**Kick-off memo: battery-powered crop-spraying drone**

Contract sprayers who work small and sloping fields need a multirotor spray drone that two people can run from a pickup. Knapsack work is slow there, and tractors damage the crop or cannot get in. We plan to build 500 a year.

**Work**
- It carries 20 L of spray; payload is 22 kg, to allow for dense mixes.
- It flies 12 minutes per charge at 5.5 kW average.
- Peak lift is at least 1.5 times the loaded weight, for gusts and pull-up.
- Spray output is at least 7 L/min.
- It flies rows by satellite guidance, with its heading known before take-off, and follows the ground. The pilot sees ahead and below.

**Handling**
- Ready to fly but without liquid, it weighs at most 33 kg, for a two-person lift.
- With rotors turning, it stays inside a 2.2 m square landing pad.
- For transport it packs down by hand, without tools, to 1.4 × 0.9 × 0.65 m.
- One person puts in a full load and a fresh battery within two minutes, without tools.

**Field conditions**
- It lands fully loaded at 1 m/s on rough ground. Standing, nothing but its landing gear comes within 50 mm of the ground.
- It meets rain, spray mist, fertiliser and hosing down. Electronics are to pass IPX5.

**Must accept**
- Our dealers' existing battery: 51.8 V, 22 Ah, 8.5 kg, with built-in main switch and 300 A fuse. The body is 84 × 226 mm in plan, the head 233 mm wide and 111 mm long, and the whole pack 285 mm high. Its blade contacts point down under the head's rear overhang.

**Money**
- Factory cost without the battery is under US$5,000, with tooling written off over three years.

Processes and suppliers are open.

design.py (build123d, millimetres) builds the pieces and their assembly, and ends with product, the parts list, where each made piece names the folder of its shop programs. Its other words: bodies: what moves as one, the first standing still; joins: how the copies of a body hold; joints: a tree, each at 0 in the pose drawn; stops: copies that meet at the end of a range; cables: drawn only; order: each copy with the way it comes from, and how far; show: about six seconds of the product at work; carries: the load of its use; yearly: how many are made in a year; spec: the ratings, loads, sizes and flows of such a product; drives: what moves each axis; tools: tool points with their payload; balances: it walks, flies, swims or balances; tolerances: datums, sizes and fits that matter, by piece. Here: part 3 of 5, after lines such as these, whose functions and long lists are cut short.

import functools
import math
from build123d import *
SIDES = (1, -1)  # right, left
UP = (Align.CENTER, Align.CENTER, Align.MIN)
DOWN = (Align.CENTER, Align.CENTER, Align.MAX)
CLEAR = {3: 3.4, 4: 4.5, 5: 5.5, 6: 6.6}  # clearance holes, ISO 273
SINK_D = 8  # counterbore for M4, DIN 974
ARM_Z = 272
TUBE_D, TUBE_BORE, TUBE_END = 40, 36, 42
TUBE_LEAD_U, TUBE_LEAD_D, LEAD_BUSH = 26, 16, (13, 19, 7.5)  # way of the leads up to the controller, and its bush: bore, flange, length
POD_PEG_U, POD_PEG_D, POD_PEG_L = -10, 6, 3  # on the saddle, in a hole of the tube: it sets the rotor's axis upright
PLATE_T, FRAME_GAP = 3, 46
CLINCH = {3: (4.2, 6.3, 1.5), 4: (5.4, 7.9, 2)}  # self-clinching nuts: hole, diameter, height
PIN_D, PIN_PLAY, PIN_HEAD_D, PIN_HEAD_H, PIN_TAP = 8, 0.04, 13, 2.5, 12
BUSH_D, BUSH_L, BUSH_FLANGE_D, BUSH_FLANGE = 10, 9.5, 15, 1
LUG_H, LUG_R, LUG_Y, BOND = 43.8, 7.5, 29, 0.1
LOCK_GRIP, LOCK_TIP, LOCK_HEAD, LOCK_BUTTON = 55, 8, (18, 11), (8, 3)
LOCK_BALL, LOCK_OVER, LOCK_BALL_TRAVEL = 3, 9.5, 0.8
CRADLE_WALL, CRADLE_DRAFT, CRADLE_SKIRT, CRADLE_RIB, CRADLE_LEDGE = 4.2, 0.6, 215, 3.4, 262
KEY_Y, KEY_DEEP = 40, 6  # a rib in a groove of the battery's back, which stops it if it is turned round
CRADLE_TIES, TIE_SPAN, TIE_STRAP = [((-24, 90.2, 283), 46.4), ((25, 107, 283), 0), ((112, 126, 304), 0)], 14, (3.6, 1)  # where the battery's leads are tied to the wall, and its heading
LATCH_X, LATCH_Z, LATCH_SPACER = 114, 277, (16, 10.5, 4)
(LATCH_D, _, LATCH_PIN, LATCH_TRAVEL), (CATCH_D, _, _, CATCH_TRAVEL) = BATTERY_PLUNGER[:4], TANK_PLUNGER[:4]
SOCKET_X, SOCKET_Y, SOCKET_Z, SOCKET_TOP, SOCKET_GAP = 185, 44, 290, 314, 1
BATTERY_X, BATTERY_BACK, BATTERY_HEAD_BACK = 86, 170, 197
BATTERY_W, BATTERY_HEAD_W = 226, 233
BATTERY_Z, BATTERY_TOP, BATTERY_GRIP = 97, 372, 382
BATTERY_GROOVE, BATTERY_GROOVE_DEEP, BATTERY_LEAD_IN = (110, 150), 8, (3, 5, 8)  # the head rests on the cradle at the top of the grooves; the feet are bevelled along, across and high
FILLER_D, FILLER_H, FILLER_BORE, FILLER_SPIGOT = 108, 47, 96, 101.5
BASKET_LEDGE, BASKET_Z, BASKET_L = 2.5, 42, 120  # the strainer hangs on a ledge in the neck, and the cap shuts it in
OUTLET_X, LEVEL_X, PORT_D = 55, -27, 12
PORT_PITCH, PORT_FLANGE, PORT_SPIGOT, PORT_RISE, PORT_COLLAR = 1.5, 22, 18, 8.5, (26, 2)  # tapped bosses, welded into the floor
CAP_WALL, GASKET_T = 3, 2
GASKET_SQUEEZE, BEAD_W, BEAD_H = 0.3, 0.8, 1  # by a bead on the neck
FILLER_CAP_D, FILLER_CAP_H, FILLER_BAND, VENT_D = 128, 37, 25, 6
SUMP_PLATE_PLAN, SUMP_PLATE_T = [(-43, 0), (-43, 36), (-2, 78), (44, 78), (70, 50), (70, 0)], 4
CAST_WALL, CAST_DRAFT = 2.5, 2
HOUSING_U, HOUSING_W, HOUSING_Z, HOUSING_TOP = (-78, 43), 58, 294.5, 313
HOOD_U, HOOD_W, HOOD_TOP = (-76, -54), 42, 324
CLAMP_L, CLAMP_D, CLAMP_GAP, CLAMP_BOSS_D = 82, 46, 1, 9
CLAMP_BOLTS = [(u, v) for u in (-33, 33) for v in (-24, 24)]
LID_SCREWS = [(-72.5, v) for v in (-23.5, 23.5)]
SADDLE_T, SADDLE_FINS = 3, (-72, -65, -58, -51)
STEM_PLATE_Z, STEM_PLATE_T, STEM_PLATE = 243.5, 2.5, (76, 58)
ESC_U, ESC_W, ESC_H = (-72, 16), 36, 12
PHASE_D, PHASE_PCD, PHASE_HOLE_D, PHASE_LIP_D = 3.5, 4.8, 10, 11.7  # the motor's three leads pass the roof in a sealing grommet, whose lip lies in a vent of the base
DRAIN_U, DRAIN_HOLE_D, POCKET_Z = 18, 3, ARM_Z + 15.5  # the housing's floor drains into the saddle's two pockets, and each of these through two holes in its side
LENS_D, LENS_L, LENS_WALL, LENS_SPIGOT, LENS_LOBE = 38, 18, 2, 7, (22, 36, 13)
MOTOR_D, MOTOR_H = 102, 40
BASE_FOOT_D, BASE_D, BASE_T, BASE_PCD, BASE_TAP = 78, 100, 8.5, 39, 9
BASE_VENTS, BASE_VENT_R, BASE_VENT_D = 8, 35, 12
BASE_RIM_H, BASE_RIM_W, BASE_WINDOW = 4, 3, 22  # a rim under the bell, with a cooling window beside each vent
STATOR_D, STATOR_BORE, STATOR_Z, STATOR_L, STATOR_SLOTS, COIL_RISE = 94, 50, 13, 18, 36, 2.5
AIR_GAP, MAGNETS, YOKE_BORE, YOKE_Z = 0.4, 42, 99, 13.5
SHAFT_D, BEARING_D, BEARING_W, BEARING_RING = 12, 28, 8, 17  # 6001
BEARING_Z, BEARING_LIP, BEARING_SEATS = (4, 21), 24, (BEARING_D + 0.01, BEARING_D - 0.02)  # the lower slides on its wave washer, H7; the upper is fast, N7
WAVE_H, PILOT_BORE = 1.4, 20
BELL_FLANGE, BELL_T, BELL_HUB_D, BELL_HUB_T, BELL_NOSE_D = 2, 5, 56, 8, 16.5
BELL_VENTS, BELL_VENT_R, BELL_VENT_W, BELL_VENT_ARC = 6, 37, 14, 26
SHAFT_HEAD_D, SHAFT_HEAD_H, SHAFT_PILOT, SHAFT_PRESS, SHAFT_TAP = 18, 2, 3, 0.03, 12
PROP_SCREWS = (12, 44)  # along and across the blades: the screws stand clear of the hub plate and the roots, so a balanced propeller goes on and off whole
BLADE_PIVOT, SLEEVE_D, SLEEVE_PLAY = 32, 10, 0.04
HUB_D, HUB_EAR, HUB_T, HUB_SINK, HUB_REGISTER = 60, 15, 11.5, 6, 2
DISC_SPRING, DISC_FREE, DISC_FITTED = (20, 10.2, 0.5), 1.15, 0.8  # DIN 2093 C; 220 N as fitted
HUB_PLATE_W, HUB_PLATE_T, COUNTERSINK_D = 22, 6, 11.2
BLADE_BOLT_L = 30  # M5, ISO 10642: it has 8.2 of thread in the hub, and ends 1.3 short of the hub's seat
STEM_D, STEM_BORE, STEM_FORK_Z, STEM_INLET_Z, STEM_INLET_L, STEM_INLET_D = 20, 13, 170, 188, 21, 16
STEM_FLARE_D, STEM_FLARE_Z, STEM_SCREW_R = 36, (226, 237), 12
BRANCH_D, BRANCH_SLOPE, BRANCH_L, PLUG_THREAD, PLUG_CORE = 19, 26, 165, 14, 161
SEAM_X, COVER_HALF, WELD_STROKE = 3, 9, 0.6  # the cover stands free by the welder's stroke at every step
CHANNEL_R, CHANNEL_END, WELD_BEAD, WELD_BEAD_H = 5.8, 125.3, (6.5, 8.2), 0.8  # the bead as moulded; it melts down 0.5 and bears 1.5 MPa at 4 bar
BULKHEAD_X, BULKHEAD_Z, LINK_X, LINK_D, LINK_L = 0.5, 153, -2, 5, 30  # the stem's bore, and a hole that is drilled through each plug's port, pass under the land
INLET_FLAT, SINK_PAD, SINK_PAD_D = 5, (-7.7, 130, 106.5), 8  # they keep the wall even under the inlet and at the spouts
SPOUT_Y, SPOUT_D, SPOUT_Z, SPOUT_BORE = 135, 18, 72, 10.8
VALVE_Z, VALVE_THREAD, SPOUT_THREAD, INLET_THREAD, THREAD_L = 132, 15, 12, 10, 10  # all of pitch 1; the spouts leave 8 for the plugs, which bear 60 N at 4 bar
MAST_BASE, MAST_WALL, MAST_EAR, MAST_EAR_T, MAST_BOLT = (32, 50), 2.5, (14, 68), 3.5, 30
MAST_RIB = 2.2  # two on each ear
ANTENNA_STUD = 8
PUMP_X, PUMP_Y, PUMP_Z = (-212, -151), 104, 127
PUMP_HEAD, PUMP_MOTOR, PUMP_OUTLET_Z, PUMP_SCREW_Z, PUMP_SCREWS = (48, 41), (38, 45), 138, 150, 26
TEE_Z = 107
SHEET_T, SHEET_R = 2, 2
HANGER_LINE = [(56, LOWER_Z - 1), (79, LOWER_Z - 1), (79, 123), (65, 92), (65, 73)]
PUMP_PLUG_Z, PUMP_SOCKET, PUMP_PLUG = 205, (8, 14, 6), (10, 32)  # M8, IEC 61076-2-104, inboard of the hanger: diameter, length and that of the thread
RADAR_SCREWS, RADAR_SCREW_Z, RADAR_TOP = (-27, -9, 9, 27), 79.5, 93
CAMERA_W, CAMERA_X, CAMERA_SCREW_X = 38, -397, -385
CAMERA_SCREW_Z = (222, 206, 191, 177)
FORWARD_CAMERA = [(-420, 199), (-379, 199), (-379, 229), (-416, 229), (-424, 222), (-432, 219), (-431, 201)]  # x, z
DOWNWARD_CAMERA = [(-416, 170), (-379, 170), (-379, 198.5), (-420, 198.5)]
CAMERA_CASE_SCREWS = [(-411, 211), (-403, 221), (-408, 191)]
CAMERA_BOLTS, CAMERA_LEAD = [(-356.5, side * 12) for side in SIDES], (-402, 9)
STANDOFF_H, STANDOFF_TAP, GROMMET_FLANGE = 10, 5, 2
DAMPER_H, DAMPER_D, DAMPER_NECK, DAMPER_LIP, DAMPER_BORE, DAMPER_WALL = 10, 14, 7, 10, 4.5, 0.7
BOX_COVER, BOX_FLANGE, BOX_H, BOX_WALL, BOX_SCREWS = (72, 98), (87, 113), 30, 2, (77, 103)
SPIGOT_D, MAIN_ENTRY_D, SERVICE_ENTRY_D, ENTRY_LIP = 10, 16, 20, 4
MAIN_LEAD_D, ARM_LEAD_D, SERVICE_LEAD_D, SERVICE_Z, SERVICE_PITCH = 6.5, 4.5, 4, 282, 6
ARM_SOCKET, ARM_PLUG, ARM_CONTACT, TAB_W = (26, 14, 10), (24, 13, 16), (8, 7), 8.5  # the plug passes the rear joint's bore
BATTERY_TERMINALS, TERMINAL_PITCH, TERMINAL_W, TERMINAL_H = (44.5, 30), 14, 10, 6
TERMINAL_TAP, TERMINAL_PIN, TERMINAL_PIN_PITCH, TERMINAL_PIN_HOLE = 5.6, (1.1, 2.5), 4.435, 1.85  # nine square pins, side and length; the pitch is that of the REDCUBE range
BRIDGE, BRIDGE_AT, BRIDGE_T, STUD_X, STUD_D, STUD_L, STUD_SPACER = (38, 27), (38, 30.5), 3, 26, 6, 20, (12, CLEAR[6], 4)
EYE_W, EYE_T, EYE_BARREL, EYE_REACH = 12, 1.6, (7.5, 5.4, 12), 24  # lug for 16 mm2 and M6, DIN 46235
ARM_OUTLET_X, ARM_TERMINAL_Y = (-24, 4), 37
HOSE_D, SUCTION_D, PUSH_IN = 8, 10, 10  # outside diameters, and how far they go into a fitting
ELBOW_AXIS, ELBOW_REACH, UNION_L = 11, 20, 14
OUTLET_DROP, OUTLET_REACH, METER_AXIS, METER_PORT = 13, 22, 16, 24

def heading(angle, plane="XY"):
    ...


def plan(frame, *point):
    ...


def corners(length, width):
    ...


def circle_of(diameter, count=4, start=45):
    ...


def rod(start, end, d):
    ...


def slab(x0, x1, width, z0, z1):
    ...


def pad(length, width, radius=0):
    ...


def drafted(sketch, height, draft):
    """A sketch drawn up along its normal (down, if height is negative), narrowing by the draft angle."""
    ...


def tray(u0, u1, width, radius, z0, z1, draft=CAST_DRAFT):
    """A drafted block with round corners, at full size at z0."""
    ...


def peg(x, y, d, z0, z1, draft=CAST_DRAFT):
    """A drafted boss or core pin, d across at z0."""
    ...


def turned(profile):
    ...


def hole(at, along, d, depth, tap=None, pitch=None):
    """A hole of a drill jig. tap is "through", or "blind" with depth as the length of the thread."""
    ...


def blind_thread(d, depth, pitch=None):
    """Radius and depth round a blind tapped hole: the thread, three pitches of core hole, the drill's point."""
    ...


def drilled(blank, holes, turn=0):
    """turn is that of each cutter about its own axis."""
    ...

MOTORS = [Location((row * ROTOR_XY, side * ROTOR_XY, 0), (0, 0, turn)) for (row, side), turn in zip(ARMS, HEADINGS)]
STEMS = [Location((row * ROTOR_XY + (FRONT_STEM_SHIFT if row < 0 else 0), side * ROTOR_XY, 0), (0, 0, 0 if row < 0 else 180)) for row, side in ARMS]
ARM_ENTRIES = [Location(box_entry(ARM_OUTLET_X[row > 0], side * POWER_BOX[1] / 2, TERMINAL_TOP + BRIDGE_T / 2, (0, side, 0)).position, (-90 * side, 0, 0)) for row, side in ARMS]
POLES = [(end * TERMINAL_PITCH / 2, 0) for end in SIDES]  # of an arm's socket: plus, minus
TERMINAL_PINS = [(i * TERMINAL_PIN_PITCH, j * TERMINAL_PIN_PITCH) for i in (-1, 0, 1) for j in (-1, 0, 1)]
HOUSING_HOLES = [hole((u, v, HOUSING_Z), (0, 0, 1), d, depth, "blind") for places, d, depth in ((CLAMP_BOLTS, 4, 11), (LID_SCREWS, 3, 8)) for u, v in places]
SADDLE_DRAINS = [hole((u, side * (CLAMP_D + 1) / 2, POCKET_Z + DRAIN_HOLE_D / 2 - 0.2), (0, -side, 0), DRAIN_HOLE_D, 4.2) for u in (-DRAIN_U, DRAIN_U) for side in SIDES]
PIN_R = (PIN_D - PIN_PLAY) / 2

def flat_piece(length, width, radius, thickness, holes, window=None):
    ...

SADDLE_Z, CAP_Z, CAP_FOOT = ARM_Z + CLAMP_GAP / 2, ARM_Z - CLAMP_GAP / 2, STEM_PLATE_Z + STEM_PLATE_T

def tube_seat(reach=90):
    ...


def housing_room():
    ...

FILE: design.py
@functools.cache
def housing_blank():
    """The controller's housing, which carries the motor on its roof and the capacitors under its hood."""
    roof = HOUSING_TOP - CAST_WALL
    with BuildPart() as housing:
        add(tray(*HOUSING_U, HOUSING_W, 5, HOUSING_Z, HOUSING_TOP))
        add(tray(*HOOD_U, HOOD_W, 4, HOUSING_TOP - 1, HOOD_TOP, 4))
        add(housing_room(), mode=Mode.SUBTRACT)
        add([peg(u, v, d, roof + 0.5, HOUSING_Z) for places, d in ((CLAMP_BOLTS, 8.6), (LID_SCREWS, 8)) for u, v in places])
        add([peg(u, v, 2.8, HOUSING_Z, HOUSING_Z + 8, 2.5) for u, v in CLAMP_BOLTS], mode=Mode.SUBTRACT)
        add(peg(0, 0, BEARING_D - 0.2, HOUSING_TOP, HOUSING_TOP + BEARING_Z[0] - WAVE_H))
        add([peg(0, 0, PILOT_BORE + 0.6, HOUSING_TOP + BEARING_Z[0], roof, 3), peg(-BASE_VENT_R, 0, PHASE_HOLE_D + 0.2, HOUSING_TOP, roof, 3)], mode=Mode.SUBTRACT)
        add([peg(u, v, CLEAR[4] + 0.4, HOUSING_TOP, roof, 5) for u, v in circle_of(BASE_PCD)], mode=Mode.SUBTRACT)
    return housing.part


def make_controller_housing():
    return drilled(housing_blank(), HOUSING_HOLES)


def saddle_pockets():
    with BuildPart() as pocket:
        with BuildSketch(Plane.YZ):
            Polygon((17, POCKET_Z), (20.1, POCKET_Z), (20.6, HOUSING_Z), (10.5, HOUSING_Z), (10.6, HOUSING_Z - 1.5), align=None)
        extrude(amount=CLAMP_L / 2, both=True)
        add(tray(CAST_WALL - CLAMP_L / 2, CLAMP_L / 2 - CAST_WALL, HOUSING_W, 1, HOUSING_Z, ARM_Z, 4), mode=Mode.INTERSECT)
        add([peg(u, v, CLAMP_BOSS_D + 1.2, ARM_Z + 15, HOUSING_Z, 3) for u, v in CLAMP_BOLTS], mode=Mode.SUBTRACT)
    pockets = [pocket.part, pocket.part.mirror(Plane.XZ)]
    pins = [peg(u, v, CLEAR[4] + 1.3, HOUSING_Z, SADDLE_Z, 1.7) for u, v in CLAMP_BOLTS] + [peg(u, v, CLEAR[3] + 0.4, HOUSING_Z, HOUSING_Z - SADDLE_T, 4) for u, v in LID_SCREWS]
    return pockets + pins + [peg(TUBE_LEAD_U, 0, TUBE_LEAD_D + 0.6, HOUSING_Z, HOUSING_Z - 5, 4)]


@functools.cache
def saddle_blank():
    """The floor of the controller's housing, and the upper half of the tube clamp."""
    under = HOUSING_Z - SADDLE_T
    with BuildPart() as saddle:
        add(tray(*HOUSING_U, HOUSING_W, 5, HOUSING_Z, under))
        add(tray(-CLAMP_L / 2, CLAMP_L / 2, CLAMP_D + 1, 1.5, under, SADDLE_Z, 1.5))
        add([peg(u, v, CLAMP_BOSS_D + 0.6, under, SADDLE_Z, 1.5) for u, v in CLAMP_BOLTS])
        add([tray(u - 1.3, u + 1.3, 36, 1, under, under - 8, 3) for u in SADDLE_FINS])
        add([tube_seat(), *saddle_pockets()], mode=Mode.SUBTRACT)
        add(peg(POD_PEG_U, 0, POD_PEG_D - 0.04, ARM_Z + TUBE_D / 2 + 0.5, ARM_Z + TUBE_D / 2 - POD_PEG_L, 1))
    return saddle.part


def make_saddle():
    return drilled(saddle_blank(), SADDLE_DRAINS)


@functools.cache
def make_clamp_cap():
    with BuildPart() as cap:
        add(rod((-CLAMP_L / 2, 0, ARM_Z), (CLAMP_L / 2, 0, ARM_Z), CLAMP_D))
        add(tray(-CLAMP_L / 2, CLAMP_L / 2, CLAMP_D + 10, 1, CAP_Z, CAP_FOOT, 1), mode=Mode.INTERSECT)
        add([peg(u, v, CLAMP_BOSS_D + 0.8, CAP_Z, CAP_FOOT, 1.5) for u, v in CLAMP_BOLTS])
        add([tray(u - 2, u + 2, 2 * v, 1, CAP_Z, CAP_FOOT, 1.5) for u, v in CLAMP_BOLTS if v > 0])
        add([tube_seat(), *[peg(u, v, CLEAR[4] + 1.5, CAP_Z, CAP_FOOT, 1.7) for u, v in CLAMP_BOLTS]], mode=Mode.SUBTRACT)
    return cap.part


def stem_screws(arm):
    """Where a stem's two screws lie, seen from its motor."""
    return [plan(MOTORS[arm].inverse() * STEMS[arm], end * STEM_SCREW_R, 0) for end in SIDES]


def make_stem_plate(arm):
    return flat_piece(*STEM_PLATE, 5, STEM_PLATE_T, [(at, CLEAR[4]) for at in CLAMP_BOLTS] + [(at, 3.8) for at in stem_screws(arm)])


def lens_room():
    lobe_w, lobe_drop, lobe_l = LENS_LOBE
    with BuildPart() as room:
        add(peg(0, 0, TUBE_BORE - 2 * LENS_WALL, -LENS_SPIGOT, LENS_L - LENS_WALL, 1.5))
        fillet(room.edges().sort_by(Axis.Z)[-1], 4)
        add(tray(LENS_D / 2 - 6, lobe_drop - LENS_WALL, lobe_w - 2 * LENS_WALL, 2, 0, lobe_l - LENS_WALL) - peg(0, 0, LENS_D - 1.4, lobe_l, 0, 1))
    return room.part


def make_lamp_lens():
    """z runs out along the arm, x points down."""
    lobe_w, lobe_drop, lobe_l = LENS_LOBE
    with BuildPart() as lens:
        add(peg(0, 0, LENS_D, 0, LENS_L, 4))
        fillet(lens.edges().sort_by(Axis.Z)[-1], 6)
        add(tray(LENS_D / 2 - 6, lobe_drop, lobe_w, 4, 0, lobe_l))
        add(peg(0, 0, TUBE_BORE - BOND, 0, -LENS_SPIGOT, 0.6))
        add(lens_room(), mode=Mode.SUBTRACT)
    return lens.part


BASE_TOP, BASE_RIM, BASE_HUB_D = STATOR_Z + STATOR_L, BASE_T + BASE_RIM_H, STATOR_BORE + 4
BASE_WINDOWS = circle_of(BASE_D - BASE_RIM_W, BASE_VENTS, 0)
BASE_OUTSIDE = [(BASE_FOOT_D / 2, 0), (BASE_D / 2, BASE_T - 1.5), (BASE_D / 2, BASE_RIM), (BASE_HUB_D / 2, BASE_RIM), (BASE_HUB_D / 2, STATOR_Z), (STATOR_BORE / 2 - 0.02, STATOR_Z),
                (STATOR_BORE / 2 - 0.02, BASE_TOP - 0.6), (STATOR_BORE / 2 - 0.6, BASE_TOP)]
BASE_INSIDE = [(BEARING_D / 2 + 0.5, 0), (BEARING_SEATS[0] / 2, 0.5), (BEARING_SEATS[0] / 2, BEARING_Z[1] - 1.5), (BEARING_SEATS[1] / 2, BEARING_Z[1] - 1), (BEARING_SEATS[1] / 2, BEARING_Z[1] + BEARING_W),
               (BEARING_LIP / 2, BEARING_Z[1] + BEARING_W), (BEARING_LIP / 2, BASE_TOP)]
BASE_HOLES = [hole((x, y, 0), (0, 0, 1), 4, BASE_TAP, "blind") for x, y in circle_of(BASE_PCD)]


def make_motor_base():
    with BuildPart() as base:
        add(turned(BASE_OUTSIDE + BASE_INSIDE[::-1]))
        with BuildSketch(Plane.XY.offset(BASE_T)):
            Circle(BASE_D / 2 - BASE_RIM_W)
            Circle(BASE_HUB_D / 2, mode=Mode.SUBTRACT)
            with Locations(*BASE_WINDOWS):
                Circle(BASE_WINDOW / 2)
        extrude(amount=BASE_RIM_H, mode=Mode.SUBTRACT)
        with PolarLocations(BASE_VENT_R, BASE_VENTS):
            Cylinder(BASE_VENT_D / 2, BASE_T, align=UP, mode=Mode.SUBTRACT)
    return drilled(base.part, BASE_HOLES)


BELL_DEEP = MOTOR_H - BEARING_Z[1] - BEARING_W

BELL_OUTSIDE = [(BELL_NOSE_D / 2, -BELL_DEEP), (BELL_NOSE_D / 2, -BELL_HUB_T), (BELL_HUB_D / 2, -BELL_HUB_T), (BELL_HUB_D / 2, -BELL_T), (YOKE_BORE / 2 - 0.5, -BELL_T), (YOKE_BORE / 2 + 0.02, 0.5 - BELL_T),
                (YOKE_BORE / 2 + 0.02, -BELL_FLANGE), (MOTOR_D / 2, -BELL_FLANGE), (MOTOR_D / 2, 0)]
BELL_INSIDE = [(SHAFT_HEAD_D / 2 + 0.1, 0), (SHAFT_HEAD_D / 2 + 0.1, -SHAFT_HEAD_H), (SHAFT_D / 2 + 0.5, -SHAFT_HEAD_H), (SHAFT_D / 2, -SHAFT_HEAD_H - 0.5), (SHAFT_D / 2, -BELL_DEEP)]


def bell_vent():
    with BuildSketch() as vent:
        SlotArc(Edge.make_circle(BELL_VENT_R, start_angle=-BELL_VENT_ARC / 2, end_angle=BELL_VENT_ARC / 2), BELL_VENT_W)
    return vent.sketch


def make_motor_bell():
    """The magnet ring is pressed onto its knurled spigot. The origin is the middle of the propeller's seat."""
    vent = bell_vent()
    with BuildPart() as bell:
        add(turned(BELL_OUTSIDE + BELL_INSIDE))
        extrude([vent.face().rotate(Axis.Z, 360 * k / BELL_VENTS) for k in range(BELL_VENTS)], amount=BELL_T, dir=(0, 0, -1), mode=Mode.SUBTRACT)
        with Locations(*corners(*PROP_SCREWS)):
            Cylinder(4 / 2, BELL_HUB_T, align=DOWN, mode=Mode.SUBTRACT)
    return bell.part


SHAFT_L = MOTOR_H - BEARING_Z[0] - 0.3
SHAFT_PROFILE = [(SHAFT_D / 2 - 0.6, 0), (SHAFT_D / 2, 0.6), (SHAFT_D / 2, SHAFT_L - BELL_DEEP), ((SHAFT_D + SHAFT_PRESS) / 2, SHAFT_L - BELL_DEEP + 0.5), ((SHAFT_D + SHAFT_PRESS) / 2, SHAFT_L - SHAFT_HEAD_H),
                 (SHAFT_HEAD_D / 2, SHAFT_L - SHAFT_HEAD_H), (SHAFT_HEAD_D / 2, SHAFT_L - 0.1), (SHAFT_D / 2 - 0.02, SHAFT_L - 0.1), (SHAFT_D / 2 - 0.02, SHAFT_L + SHAFT_PILOT - 0.5), (SHAFT_D / 2 - 0.5, SHAFT_L + SHAFT_PILOT)]


def make_motor_shaft():
    return turned([*blind_thread(5, SHAFT_TAP)[::-1], *SHAFT_PROFILE, (0, SHAFT_PROFILE[-1][1])])


SPACER = (BELL_NOSE_D, SHAFT_D + 0.1, BEARING_Z[1] - BEARING_Z[0] - BEARING_W)


def make_ring(outside, bore, height):
    with BuildPart() as ring:
        Cylinder(outside / 2, height, align=UP)
        Cylinder(bore / 2, height, align=UP, mode=Mode.SUBTRACT)
    return ring.part


def hub_plan():
    with BuildSketch() as outline:
        Circle(HUB_D / 2)
        SlotCenterToCenter(2 * BLADE_PIVOT, 2 * HUB_EAR)
        fillet([v for v in outline.vertices() if abs(math.hypot(v.X, v.Y) - HUB_D / 2) < 0.01 and abs(v.Y) > 1], 7)
    return outline.sketch


def make_propeller_hub():
    with BuildPart() as hub:
        extrude(hub_plan(), amount=HUB_T)
        Cylinder(SHAFT_D / 2, HUB_T, align=UP, mode=Mode.SUBTRACT)
        with Locations(*[(x, y, HUB_T) for x, y in corners(*PROP_SCREWS)]):
            CounterBoreHole(CLEAR[4] / 2, SINK_D / 2, HUB_SINK)
        with Locations(*[(end * BLADE_PIVOT, 0, HUB_T) for end in SIDES]):
            CounterBoreHole(5 / 2, SLEEVE_D / 2, HUB_REGISTER)
    return hub.part


def hub_plate_plan():
    with BuildSketch() as outline:
        SlotCenterToCenter(2 * BLADE_PIVOT, HUB_PLATE_W)
    return outline.sketch


def make_hub_plate():
    with BuildPart() as plate:
        extrude(hub_plate_plan(), amount=HUB_PLATE_T)
        with Locations(*[(end * BLADE_PIVOT, 0, HUB_PLATE_T) for end in SIDES]):
            CounterSinkHole(CLEAR[5] / 2, COUNTERSINK_D / 2, counter_sink_angle=90)
        with Locations(*[(end * BLADE_PIVOT, 0, 0) for end in SIDES]):
            Cylinder(SLEEVE_D / 2, HUB_REGISTER, align=UP, mode=Mode.SUBTRACT)
    return plate.part


BRANCHES = [Plane((0, 0, STEM_FORK_Z), x_dir=(1, 0, 0), z_dir=(0, side * heading(BRANCH_SLOPE).X, -heading(BRANCH_SLOPE).Y)) for side in SIDES]
STEM_HOLES = [hole((0, y, z), (0, 0, 1), d, THREAD_L, "blind", 1) for d, y, z in ((VALVE_THREAD, 0, VALVE_Z), *[(SPOUT_THREAD, side * SPOUT_Y, SPOUT_Z) for side in SIDES])] + [
    hole(branch.offset(BRANCH_L).origin, -branch.z_dir, PLUG_THREAD, THREAD_L, "blind", 1) for branch in BRANCHES] + [hole((STEM_INLET_L, 0, STEM_INLET_Z), (-1, 0, 0), INLET_THREAD, THREAD_L, "blind", 1)]
STEM_HOLES += [hole(branch.offset(BRANCH_L).origin + Vector(LINK_X, 0, 0), -branch.z_dir, LINK_D, LINK_L) for branch in BRANCHES]
SPOUT_TOP = STEM_FORK_Z - SPOUT_Y * math.tan(math.radians(BRANCH_SLOPE))


def fork_band(half, x=0):
    """A strip along both branches, in the plane of the seam. It ends as far beyond the channel as it is wider."""
    with BuildSketch() as band:
        Circle(half)
        with Locations(*[Rot(0, 0, 90 - side * (90 + BRANCH_SLOPE)) for side in SIDES]):
            Rectangle(BRANCH_L, 2 * half, align=(Align.MIN, Align.CENTER))
        Rectangle(2 * (CHANNEL_END + half - CHANNEL_R), 2 * BRANCH_L, mode=Mode.INTERSECT)
    return Plane((x, 0, STEM_FORK_Z), x_dir=(0, 1, 0), z_dir=(1, 0, 0)) * band.sketch


def fork_bore(open_to=0):
    """The round way through both branches; the stem has it open toward the cover."""
    with BuildPart() as bore:
        with Locations((0, 0, STEM_FORK_Z)):
            Sphere(CHANNEL_R)
        add([Solid.make_cylinder(CHANNEL_R, BRANCH_L, branch) for branch in BRANCHES])
        if open_to:
            extrude(fork_band(CHANNEL_R), amount=open_to)
        for side in SIDES:
            split(bisect_by=Plane((open_to, side * (CHANNEL_END - 0.05), 0), z_dir=(-0.02 if open_to else 0.02, side, 0)), keep=Keep.BOTTOM)
    return bore.part


def stem_cores():
    """The hollows of a stem: from above, from below, the fork's channel, and the inlet."""
    with BuildPart() as top:
        add(turned([(0, STEM_INLET_Z + 7.3), (STEM_BORE / 2, STEM_INLET_Z + 7.5), (STEM_BORE / 2 + 0.5, STEM_FLARE_Z[0] + 1), (STEM_FLARE_D / 2 - 3.2, STEM_FLARE_Z[1] + 1), (STEM_FLARE_D / 2 - 3, STEM_PLATE_Z), (0, STEM_PLATE_Z)]))
        add([peg(end * STEM_SCREW_R, 0, 7.6, STEM_FLARE_Z[0], STEM_PLATE_Z, 1) for end in SIDES], mode=Mode.SUBTRACT)
        add([peg(end * STEM_SCREW_R, 0, 2.9, STEM_PLATE_Z, STEM_PLATE_Z - 8.5, 0.6) for end in SIDES])
    with BuildPart() as middle:
        add(peg(0, 0, STEM_BORE + 0.7, VALVE_Z, STEM_INLET_Z + 4.6, 0.6))
        with Locations(Location((BULKHEAD_X, 0, BULKHEAD_Z), (0, -1, 0))):
            Box(STEM_D, STEM_D, 50, align=(Align.MIN, Align.CENTER, Align.MIN), mode=Mode.SUBTRACT)
    roofs = [Plane(branch.origin, z_dir=branch.y_dir * -side).offset(5.3) for branch, side in zip(BRANCHES, SIDES)]
    spouts = [peg(0, side * SPOUT_Y, SPOUT_BORE, SPOUT_Z, SPOUT_TOP + 10, 0.6).split(roof, Keep.BOTTOM) for side, roof in zip(SIDES, roofs)]
    return top.part, [middle.part, *spouts], fork_bore(SEAM_X + WELD_BEAD_H), Solid.make_cone(4.1, 4.35, STEM_INLET_L - LINK_X, Plane((LINK_X, 0, STEM_INLET_Z), z_dir=(1, 0, 0)))


def plug_pins():
    """They core the ends of the branches, which are whole rings for the plugs' threads, from the sides."""
    planes = [Plane(branch.offset(PLUG_CORE).origin, x_dir=(1, 0, 0), z_dir=(0, side, 0)) for branch, side in zip(BRANCHES, SIDES)]
    return [Solid.make_loft([Wire([Edge.make_ellipse(5.6 + grow, 4.2 + grow, plane.offset(at))]) for at, grow in ((-9, 0), (7, 0.2))]) for plane in planes]


@functools.cache
def stem_body():
    with BuildPart() as stem:
        add(turned([(0, VALVE_Z), (STEM_D / 2, VALVE_Z), (STEM_D / 2, STEM_FLARE_Z[0]), (STEM_FLARE_D / 2, STEM_FLARE_Z[1]), (STEM_FLARE_D / 2, STEM_PLATE_Z), (0, STEM_PLATE_Z)]))
        add([Solid.make_cylinder(BRANCH_D / 2, BRANCH_L, branch) for branch in BRANCHES])
        add([rod((0, side * SPOUT_Y, SPOUT_Z), (0, side * SPOUT_Y, SPOUT_TOP), SPOUT_D) for side in SIDES])
    return stem.part


@functools.cache
def stem_blank():
    top, below, channel, inlet = stem_cores()
    with BuildPart() as stem:
        add(stem_body())
        add(drafted(Plane.YZ.offset(INLET_FLAT) * Pos(0, STEM_INLET_Z - 7) * pad(STEM_D + 2, 14), STEM_D, -2), mode=Mode.SUBTRACT)
        add([Solid.make_cone(SINK_PAD_D / 2, SINK_PAD_D / 2 + 1, 3, Plane((SINK_PAD[0], side * SINK_PAD[1], SINK_PAD[2]), z_dir=(-1, 0, 0))) for side in SIDES], mode=Mode.SUBTRACT)
        add(Solid.make_cone(STEM_INLET_D / 2 + 0.3, STEM_INLET_D / 2, STEM_INLET_L, Plane((0, 0, STEM_INLET_Z), z_dir=(1, 0, 0))))
        extrude(fork_band(COVER_HALF + WELD_STROKE, SEAM_X), amount=STEM_INLET_L, taper=-1, mode=Mode.SUBTRACT)
        add([top, *below, channel, *plug_pins(), inlet], mode=Mode.SUBTRACT)
    return stem.part


def make_nozzle_stem():
    return drilled(stem_blank(), STEM_HOLES)


def make_fork_cover():
    with BuildPart() as cover:
        extrude(fork_band(COVER_HALF, SEAM_X + WELD_BEAD_H), amount=STEM_D / 2, taper=1)
        add(stem_body(), mode=Mode.INTERSECT)
        extrude(fork_band(WELD_BEAD[1], SEAM_X) - fork_band(WELD_BEAD[0], SEAM_X), amount=WELD_BEAD_H)
        add(fork_bore(), mode=Mode.SUBTRACT)
    return cover.part


def mast_body(neck, cone, height, wall=0):
    with BuildPart() as mast:
        with BuildSketch(Plane.XY.offset(CLAMP_GAP / 2)):
            Ellipse(MAST_BASE[1] / 2 - wall, MAST_BASE[0] / 2 + 1 - wall, rotation=90)
        with BuildSketch(Plane.XY.offset(cone)):
            Ellipse(neck / 2 - wall, neck / 2 - wall - 0.01, rotation=90)
        with BuildSketch(Plane.XY.offset(height - wall)):
            Ellipse(neck / 2 - wall - 0.4, neck / 2 - wall - 0.41, rotation=90)
        loft(ruled=True)
    return mast.part


def mast_seat():
    return rod((-30, 0, 0), (30, 0, 0), TUBE_D)


def mast_ribs(neck, cone):
    """Gussets from the ears up to the neck, on both sides of each bolt."""
    foot, reach, x = CLAMP_GAP / 2 + MAST_EAR_T, MAST_BOLT + 1, MAST_EAR[0] / 2 - MAST_RIB / 2 - 0.5
    with BuildPart() as ribs:
        add([tray(end * x - MAST_RIB / 2, end * x + MAST_RIB / 2, 2 * reach, 0.6, foot - 0.5, cone, 0.6) for end in SIDES])
        for side in SIDES:
            split(bisect_by=Plane((0, side * (reach - 0.8), foot), z_dir=(0, side * (cone - foot), reach - neck / 2 + 2)), keep=Keep.BOTTOM)
    return ribs.part


@functools.cache
def make_mast(neck, cone, height):
    """One half of an antenna clamp; the origin is on the tube's axis."""
    with BuildPart() as mast:
        add([mast_body(neck, cone, height), mast_ribs(neck, cone)])
        add(tray(-MAST_EAR[0] / 2, MAST_EAR[0] / 2, MAST_EAR[1], 5, CLAMP_GAP / 2, CLAMP_GAP / 2 + MAST_EAR_T))
        add([mast_body(neck, cone, height, MAST_WALL), mast_seat()], mode=Mode.SUBTRACT)
        with Locations((0, 0, height)):
            Cylinder(ANTENNA_STUD / 2 + 0.2, MAST_WALL, align=DOWN, mode=Mode.SUBTRACT)
        with Locations(*[(0, side * MAST_BOLT, CLAMP_GAP / 2) for side in SIDES]):
            Cylinder(CLEAR[3] / 2, MAST_EAR_T, align=UP, mode=Mode.SUBTRACT)
    return mast.part


# Bought parts
HEADS = {"ISO4762": {3: (5.5, 3), 4: (7, 4), 5: (8.5, 5)}, "ISO7380": {3: (5.7, 1.65), 4: (7.6, 2.2), 5: (9.5, 2.75)}, "TAPPING": {2.9: (5.6, 2.4), 3.5: (6.6, 2.9), 4.2: (8, 3.5)}}
NUTS = {3: (5.5, 4), 4: (7, 5), 5: (8, 6.2), 6: (10, 7), 8: (10, 2), 10: (16, 5), 16: (24, 8)}


@functools.cache
def make_screw(name):
    standard, size = name.split()[:2]
    d, length = map(float, size.lstrip("M").split("x"))
    across, high = HEADS[standard][d]
    crown = [(across / 2, high - 0.1 * d), (across / 2 - 0.1 * d, high)] if standard == "ISO4762" else [(across / 2, 0.15 * high), (0.42 * across, 0.6 * high), (0.25 * across, high)]
    tip = [(0.1 * d, -length), (d / 2, 0.8 * d - length)] if standard == "TAPPING" else [(0.38 * d, -length), (d / 2, 0.12 * d - length)]
    with BuildPart() as screw:
        add(turned([(0, -length), *tip, (d / 2, 0), (across / 2, 0), *crown, (0, high)]))
        with BuildSketch(Plane.XY.offset(high)):
            RegularPolygon(0.4 * d if standard == "ISO4762" else 0.3 * d, 6)
        extrude(amount=-0.55 * high, mode=Mode.SUBTRACT)
    return screw.part


def make_hexagon(flats, height, bore):
    with BuildPart() as nut:
        with BuildSketch():
            RegularPolygon(flats / 2, 6, major_radius=False)
            Circle(bore / 2, mode=Mode.SUBTRACT)
        extrude(amount=height)
    return nut.part


def fused(solids, hollows=()):
    with BuildPart() as part:
        add(list(solids))
        if hollows:
            add(list(hollows), mode=Mode.SUBTRACT)
    return part.part


def case(x0, x1, width, z0, z1, radius=2):
    with BuildPart() as box:
        add(slab(x0, x1, width, z0, z1))
        fillet(box.edges().filter_by(Axis.Z), radius)
    return box.part


def make_bush():
    return turned([(PIN_D / 2, BUSH_FLANGE), (PIN_D / 2, BUSH_FLANGE - BUSH_L), (BUSH_D / 2 - 0.3, BUSH_FLANGE - BUSH_L), (BUSH_D / 2, BUSH_FLANGE - BUSH_L + 0.8), (BUSH_D / 2, 0), (BUSH_FLANGE_D / 2, 0), (BUSH_FLANGE_D / 2, BUSH_FLANGE)])


def make_lock_pin():
    """The origin is the face under its head. The spindle that its button moves, and its lanyard, are left off"""
    (head, high), (button, rise), tip = LOCK_HEAD, LOCK_BUTTON, -LOCK_GRIP - LOCK_TIP
    with BuildPart() as pin:
        add(turned([(0, tip), (PIN_R - 1.2, tip), (PIN_R, tip + 2), (PIN_R, 0), (6, 0), (5, 2), (5, high - 5), (head / 2, high - 3), (head / 2, high), (button / 2, high), (button / 2, high + rise), (0, high + rise)]))
        add(rod((-PIN_D, 0, -LOCK_GRIP - LOCK_BALL / 2), (PIN_D, 0, -LOCK_GRIP - LOCK_BALL / 2), LOCK_BALL + 0.1), mode=Mode.SUBTRACT)
    return pin.part


def make_lock_ball():
    with BuildPart() as ball:
        Sphere(LOCK_BALL / 2)
    return ball.part


def make_latch_body(d, pitch, pin, travel, length, hexagon, knob):
    """The origin is the face under its hexagon."""
    return fused([rod((0, 0, 0), (0, 0, -length), d), make_hexagon(*hexagon, 2)], [rod((0, 0, hexagon[1]), (0, 0, -length), pin + 0.1)])


def make_latch_pin(d, pitch, pin, travel, length, hexagon, knob):
    (across, high), (neck, foot), tip = knob, hexagon, -length - travel
    return turned([(0, tip), (0.4 * pin, tip), (pin / 2, tip + 0.1 * pin), (pin / 2, foot), (neck / 2, foot), (neck / 2, foot + 0.45 * high), (across / 2, foot + 0.65 * high), (across / 2, foot + high - 3),
                   (across / 2 - 3, foot + high), (0, foot + high)])


def make_lead_bush():
    """The origin is the face under its flange."""
    bore, flange, length = LEAD_BUSH
    return turned([(bore / 2 + 0.7, -length), (TUBE_LEAD_D / 2 - 0.4, -length), (TUBE_LEAD_D / 2, 1 - length), (TUBE_LEAD_D / 2, -2), (TUBE_LEAD_D / 2 + 0.3, 0), (flange / 2, 0), (flange / 2, 1.2), (bore / 2 + 0.7, 1.2), (bore / 2, 0),
                   (bore / 2, 1.2 - length)])


def make_basket():
    """The origin is the face under its rim."""
    rim, top, foot = FILLER_BORE / 2 - 0.3, FILLER_BORE / 2 - BASKET_LEDGE - 0.5, FILLER_BORE / 2 - 14
    high = FILLER_H + GASKET_T - 2 * GASKET_SQUEEZE - BASKET_Z
    return turned([(0, -BASKET_L), (foot, -BASKET_L), (top, 0), (rim, 0), (rim, high), (rim - 1.5, high), (rim - 1.5, 2), (top - 2, 2), (top - 2, 0), (top - 0.9, -6), (foot - 0.6, 0.6 - BASKET_L), (0, 0.6 - BASKET_L)])


def make_blade_screw():
    """The origin is the top of its head."""
    with BuildPart() as screw:
        add(turned([(0, -BLADE_BOLT_L), (2, -BLADE_BOLT_L), (2.5, 0.5 - BLADE_BOLT_L), (2.5, 2.5 - COUNTERSINK_D / 2), (COUNTERSINK_D / 2, 0), (0, 0)]))
        with BuildSketch():
            RegularPolygon(1.5, 6, major_radius=False)
        extrude(amount=-2, mode=Mode.SUBTRACT)
    return screw.part


def make_disc_spring():
    """At its free height."""
    outside, bore, thick = DISC_SPRING
    return turned([(outside / 2, 0), (outside / 2, thick), (bore / 2, DISC_FREE), (bore / 2, DISC_FREE - thick)])


def make_clinch_nut(d):
    shank, across, high = CLINCH[d]
    return turned([(d / 2, -0.9), (shank / 2, -0.9), (shank / 2, 0), (across / 2, 0), (across / 2, high), (d / 2, high)])


def make_blind_standoff():
    """The origin is on the sheet's far face. Its hexagon head, which is pressed flush into the sheet, is left off"""
    high = SHEET_T + STANDOFF_H
    return turned([(0, 0), (CLINCH[3][0] / 2, 0), (CLINCH[3][0] / 2, high), (3 / 2, high), (3 / 2, high - STANDOFF_TAP), (0, high - STANDOFF_TAP)])


def make_o_ring(bore, cord):
    with BuildPart() as seal:
        Torus((bore + cord) / 2, cord / 2)
    return seal.part


def make_stator():
    with BuildPart() as stator:
        Cylinder(STATOR_D / 2, STATOR_L, align=UP)
        with Locations((0, 0, -COIL_RISE)):
            add(make_coils())
        Cylinder(STATOR_BORE / 2, STATOR_L, align=UP, mode=Mode.SUBTRACT)
        with PolarLocations(STATOR_D / 2 - 7, STATOR_SLOTS):
            Box(16, 1.2, 3 * STATOR_L, mode=Mode.SUBTRACT)
    return stator.part


def make_coils():
    return make_ring(STATOR_D - 5, STATOR_BORE + 16, STATOR_L + 2 * COIL_RISE)


def make_magnet_ring():
    bore = STATOR_D + 2 * AIR_GAP
    yoke, magnets = make_ring(MOTOR_D, YOKE_BORE, MOTOR_H - BELL_FLANGE - YOKE_Z), make_ring(YOKE_BORE, bore, STATOR_L)
    with BuildPart() as ring:
        add(magnets)
        with PolarLocations(bore / 2, MAGNETS):
            Box(YOKE_BORE - bore + 2, 1.2, STATOR_L, align=UP, mode=Mode.SUBTRACT)
        add(yoke)
    return ring.part


def make_controller():
    """Potted motor controller, with its capacitors at the inner end."""
    return fused([case(*ESC_U, ESC_W, 0, ESC_H, 8), rod((sum(HOOD_U) / 2, -14, ESC_H + 5), (sum(HOOD_U) / 2, 14, ESC_H + 5), 12.5)])


def make_lamp_module():
    return fused([rod((0, 0, 0), (0, 0, 3), TUBE_BORE - 2 * LENS_WALL - 0.7), *[rod((x, y, 3), (x, y, 6), 5) for x, y in [(0, 0), *circle_of(18, 6)]]])


def make_nozzle_cap():
    """The origin is the end of the spout."""
    body = turned([(6, -6), (11, -6), (14.5, 1), (14.5, 9), (11.5, 14), (SPOUT_D / 2 + 0.2, 14), (SPOUT_D / 2 + 0.2, 0),
                   (SPOUT_THREAD / 2, 0), (SPOUT_THREAD / 2, THREAD_L - 2), (4, THREAD_L - 2), (4, -2), (7.5, -2), (7.5, -4), (6, -4)])
    return fused([body, *[case(-3, 3, 7, -8, 6, 1).moved(Pos(0, side * 15.5, 0)) for side in SIDES]])


def make_nozzle_tip():
    return fused([turned([(4, -2), (7.5, -2), (7.5, -4), (6, -4), (6, -12), (4, -15), (0.6, -15), (0.6, -11), (4, -8)])], [slab(-0.6, 0.6, 14, -15, -13)])


def make_branch_plug():
    with BuildPart() as plug:
        add(turned([(0, 2 - THREAD_L), (PLUG_THREAD / 2 - 0.6, 2 - THREAD_L), (PLUG_THREAD / 2, 2.6 - THREAD_L), (PLUG_THREAD / 2, 0), (9, 0), (9, 1.7), (8.2, 2.5), (0, 2.5)]))
        with BuildSketch(Plane.XY.offset(2.5)):
            RegularPolygon(2.5, 6, major_radius=False)
        extrude(amount=-5, mode=Mode.SUBTRACT)
    return plug.part


def make_hose_union():
    """The origin is the face under its hexagon."""
    return fused([rod((0, 0, 2 - THREAD_L), (0, 0, 0), INLET_THREAD), make_hexagon(13, 3, 4), rod((0, 0, 3), (0, 0, UNION_L), 10.5)],
                 [rod((0, 0, -THREAD_L), (0, 0, UNION_L), 4.5), rod((0, 0, UNION_L - PUSH_IN), (0, 0, UNION_L), HOSE_D)])


def make_bleed_valve():
    """The origin is the foot of the stem."""
    body = turned([(0, -19), (8, -19), (10, -15), (10, -11), (8.5, -7), (14, -4), (15, 2), (15, 9), (13, 13), (STEM_D / 2 + 0.2, 13), (STEM_D / 2 + 0.2, 0),
                   (VALVE_THREAD / 2, 0), (VALVE_THREAD / 2, THREAD_L - 2), (5, THREAD_L - 2), (5, 0), (0, 0)])
    return fused([body, *[case(side * 17.5 - 4.5, side * 17.5 + 4.5, 6, -4, 9, 2) for side in SIDES]])


def antenna_stud():
    return rod((0, 0, 0), (0, 0, -MAST_WALL - 6), ANTENNA_STUD)


def make_rtk_antenna():
    return fused([turned([(0, 0), (11, 0), (11, 37), (9, 39), (0, 39)]), antenna_stud()])


def make_radio_antenna():
    return fused([turned([(0, 0), (7, 0), (7, 3), (5, 6), (3.8, 110), (2.5, 112), (0, 112)]), antenna_stud()])


PUMP_SOCKET_END = (0, -PUMP_MOTOR[0] / 2 - PUMP_SOCKET[1], PUMP_PLUG_Z - PUMP_Z)


def make_pump():
    """The origin is under the middle of the head; the outlet points to +y."""
    (wide, high), (d, tall), outlet = PUMP_HEAD, PUMP_MOTOR, PUMP_OUTLET_Z - PUMP_Z
    head = [case(-wide / 2, wide / 2, wide, 0, high, 7), *[case(-wide / 2 - 1.5, wide / 2 + 1.5, wide - 16, z, z + 4) for z in (8, 22, high - 4)]]
    motor = turned([(0, high), (d / 2 + 2, high), (d / 2 + 2, high + 4), (d / 2, high + 5), (d / 2, high + tall - 4), (d / 2 - 3, high + tall - 2), (6, high + tall), (0, high + tall)])
    bosses = [rod((0, 0, outlet), (0, wide / 2 + 4, outlet), 17), rod((0, 0, 0), (0, 0, -9), 16), *[rod((x, 0, high - 6), (x, wide / 2 + 1.5, high - 6), 5) for x in (-12, 0, 12)]]
    ports = [rod((0, 0, -9), (0, 0, 2), 8), rod((0, wide / 2 - 6, outlet), (0, wide / 2 + 4, outlet), 10)]
    seats = [rod((end * PUMP_SCREWS / 2, -wide / 2, PUMP_SCREW_Z - PUMP_Z), (end * PUMP_SCREWS / 2, 9 - wide / 2, PUMP_SCREW_Z - PUMP_Z), 4) for end in SIDES]
    room = turned([(0, 20), (9, 20), (9, 30), (3.03, 30), (3.03, high + 6), (13.5, high + 6), (13.5, high + tall - 11), (3.03, high + tall - 11), (3.03, high + tall - 4), (0, high + tall - 4)])
    breather = rod((0, 0, 28), (0, wide / 2, 28), 2)
    socket = rod((0, 1 - d / 2, PUMP_PLUG_Z - PUMP_Z), PUMP_SOCKET_END, PUMP_SOCKET[0])
    return fused([*head, motor, *bosses, socket], [*ports, *seats, room, breather])


def make_pump_rotor():
    high, tall = PUMP_HEAD[1], PUMP_MOTOR[1]
    return fused([rod((0, 0, 22), (0, 0, high + tall - 4.1), 6), rod((0, 0, high + 6.1), (0, 0, high + tall - 11.1), 26), rod((1.5, 0, 22), (1.5, 0, 28), 13)])


def make_pump_outlet():
    """The origin is on the pump's port, which faces +y; the hose leaves upward."""
    corner, mouth = (0, ELBOW_AXIS, 0), (0, ELBOW_AXIS, ELBOW_REACH)
    return fused([rod((0, -8, 0), corner, 10), Rot(-90, 0, 0) * make_hexagon(14, 4, 6), rod((0, ELBOW_AXIS, -6), mouth, 12)],
                 [rod((0, -8, 0), corner, 5.5), rod((0, ELBOW_AXIS, -3), mouth, 6), rod((0, ELBOW_AXIS, ELBOW_REACH - PUSH_IN), mouth, HOSE_D)])


def make_pump_elbow():
    """The origin is its corner; one stem points up, the other to +x."""
    return fused([rod((0, 0, -6), (0, 0, 8), 11), rod((0, 0, 0), (0, 0, PUMP_Z - TEE_Z + 1), 8), rod((0, 0, 0), (24, 0, 0), 8)], [rod((0, 0, -3), (0, 0, 30), 5.5), rod((0, 0, 0), (24, 0, 0), 5)])


def make_pump_tee():
    return fused([rod((-21, 0, 0), (21, 0, 0), 13), rod((0, 0, 0), (0, -20, 0), 14), rod((0, 0, -8), (0, 0, 8), 16)],
                 [rod((-21, 0, 0), (21, 0, 0), 8), rod((0, 0, 0), (0, -20, 0), 7), rod((0, PUSH_IN - 20, 0), (0, -20, 0), SUCTION_D)])


RADAR_HALF = HANGER_LINE[-1][0] - SHEET_T / 2


def make_radar():
    lugs = [case(-33, 33, 9, 76, 86).moved(Pos(0, side * (RADAR_HALF - 4.5), 0)) for side in SIDES]
    gland = turned([(0, RADAR_TOP - 1), (24, RADAR_TOP - 1), (18, 101), (10, 102), (9, 116), (5, 122), (0, 122)])
    return fused([case(-31, 31, 106, 73, 86, 4), case(-33, 33, 2 * RADAR_HALF, 85, RADAR_TOP - 3), case(-31, 31, 100, 88, RADAR_TOP), *lugs, gland],
                 [rod((x, side * RADAR_HALF, RADAR_SCREW_Z), (x, side * (RADAR_HALF - 8), RADAR_SCREW_Z), 3) for x in RADAR_SCREWS for side in SIDES])


def push_in_port(centre, way, reach):
    """A port for a suction hose: its outside, and its hollows."""
    mouth = Vector(centre) + Vector(way) * reach
    return rod(centre, mouth, SUCTION_D + 4), [rod(centre, mouth, 7), rod(mouth - Vector(way) * PUSH_IN, mouth, SUCTION_D)]


def make_flow_meter():
    """The origin is the middle of its back."""
    (inlet, intake), (outlet, delivery) = (push_in_port((-METER_AXIS, 0, 0), way, METER_PORT) for way in ((0, 0, -1), (-1, 0, 0)))
    return fused([case(-8, 0, 28, -14, 14, 1), rod((-METER_AXIS, -13, 0), (-METER_AXIS, 13, 0), 28), inlet, outlet],
                 [rod((-METER_AXIS, -5, 0), (-METER_AXIS, 5, 0), 14), *intake, *delivery, *[rod((0, end * 10, 0), (-8, end * 10, 0), 3) for end in SIDES]])


def camera_seats(heights):
    return [rod((CAMERA_SCREW_X, side * CAMERA_W / 2, z), (CAMERA_SCREW_X, side * (CAMERA_W / 2 - 6), z), 3) for z in heights for side in SIDES]


def camera_case(outline):
    """With the sunk heads of the screws that shut it."""
    with BuildPart() as camera:
        with BuildSketch(Plane.XZ):
            Polygon(*outline, align=None)
        extrude(amount=CAMERA_W / 2, both=True)
        chamfer(camera.edges().filter_by(Axis.Y, reverse=True), 1)
        add([rod((x, side * CAMERA_W / 2, z), (x, side * (CAMERA_W / 2 - 1.5), z), 4) for x, z in CAMERA_CASE_SCREWS for side in SIDES], mode=Mode.SUBTRACT)
    return camera.part


def make_front_camera():
    return fused([camera_case(FORWARD_CAMERA), rod((CAMERA_LEAD[0], 0, 229), (CAMERA_LEAD[0], 0, 233), 8)], [*camera_seats(CAMERA_SCREW_Z[:2]), rod((CAMERA_X - 32, 0, 210), (CAMERA_X - 36, 0, 210), 14)])


def make_down_camera():
    return fused([camera_case(DOWNWARD_CAMERA)], [*camera_seats(CAMERA_SCREW_Z[2:]), rod((CAMERA_X, 0, 170), (CAMERA_X, 0, 172), 16)])


def battery_blades(along=0, across=0):
    """The battery's contacts; with play, their slots."""
    return [slab(SOCKET_X - 6 - along, SOCKET_X + 6 + along, 2 + 2 * across, SOCKET_TOP - 12 - along, SOCKET_TOP + SOCKET_GAP).moved(Pos(0, y, 0)) for y in (-24, -16, 16, 24)]


def battery_foot(x0, x1):
    along, across, high = BATTERY_LEAD_IN
    with BuildPart() as foot:
        loft([Pos((x0 + x1) / 2, 0, z) * pad(x1 - x0 - 2 * along * low, BATTERY_W - 2 * across * low, 6 - 2 * low) for z, low in ((BATTERY_Z, 1), (BATTERY_Z + high, 0))], ruled=True)
    return foot.part


def battery_latch_seat():
    """On its right side: a ramp that pushes the latch's pin back, and over it the pocket that the pin drops into."""
    face, floor, wide = BATTERY_HEAD_W / 2, BATTERY_HEAD_W / 2 - LATCH_TRAVEL - 0.5, LATCH_PIN + 3
    with BuildPart() as seat:
        with BuildSketch(Plane.YZ.offset(LATCH_X)):
            Polygon((floor, CRADLE_LEDGE), (face, CRADLE_LEDGE), (face, CRADLE_LEDGE + 9), align=None)
            with Locations(((floor + face) / 2, LATCH_Z + 0.5)):
                Rectangle(face - floor, LATCH_PIN + 2)
        extrude(amount=wide / 2, both=True)
    return list(seat.solids())


def make_battery():
    """Its power button and charge lamps are on the back of its head, in reach under the tank's tail"""
    groove, (_, across, high) = BATTERY_W / 2 - BATTERY_GROOVE_DEEP, BATTERY_LEAD_IN
    body = [battery_foot(BATTERY_X, BATTERY_BACK), case(BATTERY_X, BATTERY_BACK, BATTERY_W, BATTERY_Z + high, CRADLE_LEDGE, 6), case(BATTERY_X, BATTERY_BACK, BATTERY_HEAD_W, CRADLE_LEDGE, BATTERY_TOP, 9),
            case(BATTERY_BACK - 9, BATTERY_HEAD_BACK - 10, 190, SOCKET_TOP + SOCKET_GAP, BATTERY_TOP - 3, 6), case(BATTERY_BACK, BATTERY_HEAD_BACK, 150, SOCKET_TOP + SOCKET_GAP, BATTERY_TOP - 10, 6),
            case(116, 140, 170, BATTERY_TOP, BATTERY_GRIP, 4), *[rod((BATTERY_HEAD_BACK, y, 342), (BATTERY_HEAD_BACK + 1, y, 342), d) for y, d in ((0, 18), (20, 4), (28, 4), (36, 4), (44, 4))]]
    with BuildPart() as grooves:
        with BuildSketch(Plane.YZ.offset(BATTERY_GROOVE[0])):
            Polygon((groove - across, BATTERY_Z + 6), (BATTERY_W, BATTERY_Z + 6), (BATTERY_W, CRADLE_LEDGE), (groove, CRADLE_LEDGE), (groove, BATTERY_Z + 6 + high), align=None)
        extrude(amount=BATTERY_GROOVE[1] - BATTERY_GROOVE[0])
    hollows = [slab(106, 150, 300, BATTERY_Z, BATTERY_Z + 6), slab(0, 300, 180, BATTERY_Z, BATTERY_Z + 6), slab(100, 156, 120, BATTERY_TOP - 22, BATTERY_TOP + 1), grooves.part, grooves.part.mirror(Plane.XZ),
               slab(BATTERY_BACK - KEY_DEEP - 2, BATTERY_BACK, 14, BATTERY_Z, CRADLE_LEDGE + 2).moved(Pos(0, KEY_Y, 0)), *battery_latch_seat(),
               *[slab(x0, x1, 4, z0, z1).moved(Pos(0, side * BATTERY_HEAD_W / 2, 0)) for side in SIDES for x0, x1, z0, z1 in ((108, 132, 338, 352), (97, 101, 336, BATTERY_TOP), (152, 157, 336, BATTERY_TOP))]]
    return fused([*body, *battery_blades()], hollows)


def make_battery_socket():
    return fused([case(SOCKET_X - 10, SOCKET_X + 10, 72, SOCKET_Z, SOCKET_TOP), case(SOCKET_X - 7, SOCKET_X + 7, 2 * SOCKET_Y + 14, SOCKET_Z, SOCKET_Z + 4, 5)],
                 [*battery_blades(1, -0.02), *[rod((SOCKET_X, side * SOCKET_Y, SOCKET_Z), (SOCKET_X, side * SOCKET_Y, SOCKET_Z + 4), 4.6) for side in SIDES]])


def tank_port():
    """What both fittings of the sump have: a hexagon, a collar that holds the sump plate, a plain shank for the O-ring, and a thread for the boss."""
    collar, thick = PORT_COLLAR
    return [make_hexagon(17, 3, 2).moved(Pos(0, 0, -thick - 3)), rod((0, 0, 0), (0, 0, -thick), collar), rod((0, 0, -thick - 3), (0, 0, SUMP_PLATE_T + PORT_RISE), PORT_D)]


def make_tank_outlet():
    """A swivel tee with two quick couplings, and a strainer that stands in the sump and comes out with it. The origin is the top of its collar. The mesh over its windows is left off"""
    centre = (0, 0, -OUTLET_DROP)
    (right, right_way), (left, left_way) = (push_in_port(centre, (0, side, 0), OUTLET_REACH) for side in SIDES)
    return fused([*tank_port(), rod(centre, (0, 0, 0), 11), rod((0, 0, 0), (0, 0, 44), PORT_D - 2), right, left],
                 [rod(centre, (0, 0, 42), 7.5), *right_way, *left_way, *[slab(-8, 8, 5, z, z + 9) for z in (13, 23, 33)]])


def make_level_switch():
    return fused([*tank_port(), rod((0, 0, 0), (0, 0, 34), PORT_D - 3), rod((0, 0, 0), (0, 0, -10), 11)])


def make_cap_vent():
    return turned([(1.5, -CAP_WALL - 2.5), (VENT_D / 2 + 0.7, -CAP_WALL - 1), (VENT_D / 2 + 0.7, -CAP_WALL), (VENT_D / 2, -CAP_WALL), (VENT_D / 2, 0), (7, 0), (6, 1.2), (1.5, 1.5)])


def make_grommet(hole_d, bore, sheet, flange_d):
    """The sheet reaches from z = 0 down."""
    with BuildPart() as grommet:
        with Locations((0, 0, GROMMET_FLANGE / 2), (0, 0, -sheet - GROMMET_FLANGE / 2)):
            Cylinder(flange_d / 2, GROMMET_FLANGE)
        fillet(grommet.edges(), 0.4 * GROMMET_FLANGE)
        Cylinder(hole_d / 2, sheet, align=DOWN)
        with Locations((0, 0, GROMMET_FLANGE)):
            Cylinder(bore / 2, sheet + 2 * GROMMET_FLANGE, align=DOWN, mode=Mode.SUBTRACT)
        fillet(grommet.edges().filter_by(GeomType.CIRCLE).filter_by(lambda edge: abs(edge.radius - bore / 2) < 0.01), 0.2 * GROMMET_FLANGE)
    return grommet.part


def make_way_grommet(hole_d, sheet, flange_d, bore, ways):
    """A sealing grommet with a way of its own for each lead. The sheet reaches from z = 0 down."""
    lips = [rod((0, 0, z), (0, 0, z + GROMMET_FLANGE), flange_d) for z in (0, -sheet - GROMMET_FLANGE)]
    return fused([*lips, rod((0, 0, 0), (0, 0, -sheet), hole_d)], [rod((x, y, GROMMET_FLANGE), (x, y, -sheet - GROMMET_FLANGE), bore) for x, y in ways])

def make_terminal():
    side, long = TERMINAL_PIN
    pins = [slab(x - side / 2, x + side / 2, side, -long, 0).moved(Pos(0, y)) for x, y in TERMINAL_PINS]
    return fused([slab(-TERMINAL_W / 2, TERMINAL_W / 2, TERMINAL_W, 0, TERMINAL_H), *pins], [rod((0, 0, TERMINAL_H - TERMINAL_TAP), (0, 0, TERMINAL_H), 5)])


def make_lead_lug():
    """The origin is under its eye; the barrel points to +x."""
    outside, bore, long = EYE_BARREL
    start, end = (EYE_REACH - long, 0, outside / 2), (EYE_REACH, 0, outside / 2)
    return fused([case(-EYE_W / 2, EYE_REACH - long + 3, EYE_W, 0, EYE_T, 4), rod(start, end, outside)], [rod((0, 0, 0), (0, 0, EYE_T), CLEAR[6]), rod((EYE_REACH - long + 1, 0, outside / 2), end, bore)])


def make_arm_socket():
    """The origin is on the box's wall, and z points out. Its tabs lie on the board's terminals. Keys, latch and seals are left off"""
    (long, wide, high), (contact, deep), reach = ARM_SOCKET, ARM_CONTACT, ARM_ENTRIES[0].position.Y - ARM_TERMINAL_Y
    spigots = [rod((x, 0, 1), (x, 0, -2 * BOX_WALL), SPIGOT_D) for x, _ in POLES]
    tabs = [slab(x - TAB_W / 2, x + TAB_W / 2, BRIDGE_T, -reach - TERMINAL_W / 2, 0) for x, _ in POLES]
    return fused([case(-long / 2, long / 2, wide, 0.15, high, 5), *spigots, *tabs],
                 [way for x, _ in POLES for way in (rod((x, 0, high), (x, 0, high - deep), contact), rod((x, -BRIDGE_T, -reach), (x, BRIDGE_T, -reach), CLEAR[5]))])


def make_arm_plug():
    """The origin is the face of its socket."""
    (long, wide, high), (contact, deep) = ARM_PLUG, ARM_CONTACT
    return fused([case(-long / 2, long / 2, wide, 0, high, 5), *[rod((x, 0, 0), (x, 0, 0.5 - deep), contact) for x, _ in POLES]])


def make_pump_plug():
    """The origin is the end of the pump's socket."""
    (d, _, reach), (across, long) = PUMP_SOCKET, PUMP_PLUG
    return turned([(0, 0), (d / 2, 0), (d / 2, -reach), (across / 2, -reach), (across / 2, long - reach - 8), (SERVICE_LEAD_D / 2 + 1, long - reach), (0, long - reach)])


def make_lead_tie():
    """Drawn tight through two holes in a wall whose outer face is y = 0, and round the leads inside it."""
    (wide, thick), reach = TIE_STRAP, CRADLE_WALL + MAIN_LEAD_D - 0.4
    with BuildPart() as tie:
        with BuildSketch(Plane.YZ):
            with Locations((-reach / 2, 0)):
                RectangleRounded(reach + 2 * thick, TIE_SPAN + thick, 2 * thick)
                RectangleRounded(reach, TIE_SPAN - thick, thick, mode=Mode.SUBTRACT)
        extrude(amount=wide / 2, both=True)
    return tie.part


def make_damper():
    """A hollow ball with a neck at each end, pulled through the deck and the box's base. The origin is on the deck."""
    neck, lip, ball, bore, top = DAMPER_NECK / 2, DAMPER_LIP / 2, DAMPER_D / 2, DAMPER_BORE / 2, DAMPER_H + SHEET_T
    return turned([(bore, -PLATE_T - 1.5), (lip - 0.7, -PLATE_T - 1.5), (lip, -PLATE_T), (neck, -PLATE_T), (neck, 0), (lip, 0), (ball, 3.5), (ball, DAMPER_H - 3.5), (lip, DAMPER_H), (neck, DAMPER_H), (neck, top), (lip, top),
                   (lip - 0.7, top + 1.5), (bore, top + 1.5), (bore, DAMPER_H - 1), (lip - 0.2, DAMPER_H - 1), (ball - DAMPER_WALL, DAMPER_H - 3.7), (ball - DAMPER_WALL, 3.7), (lip - 0.2, 1), (bore, 1)])


def make_module(length, width, height, fins=0):
    return fused([case(-length / 2, length / 2, width, 0, height, 3)], [slab(-length, length, 2.5, height - 4, height).moved(Pos(0, 5 * (k - (fins - 1) / 2), 0)) for k in range(fins)])


def under(x, y, z):
    return Location((x, y, z), (180, 0, 0))


ROOFS = [motor * Pos(0, 0, HOUSING_TOP) for motor in MOTORS]
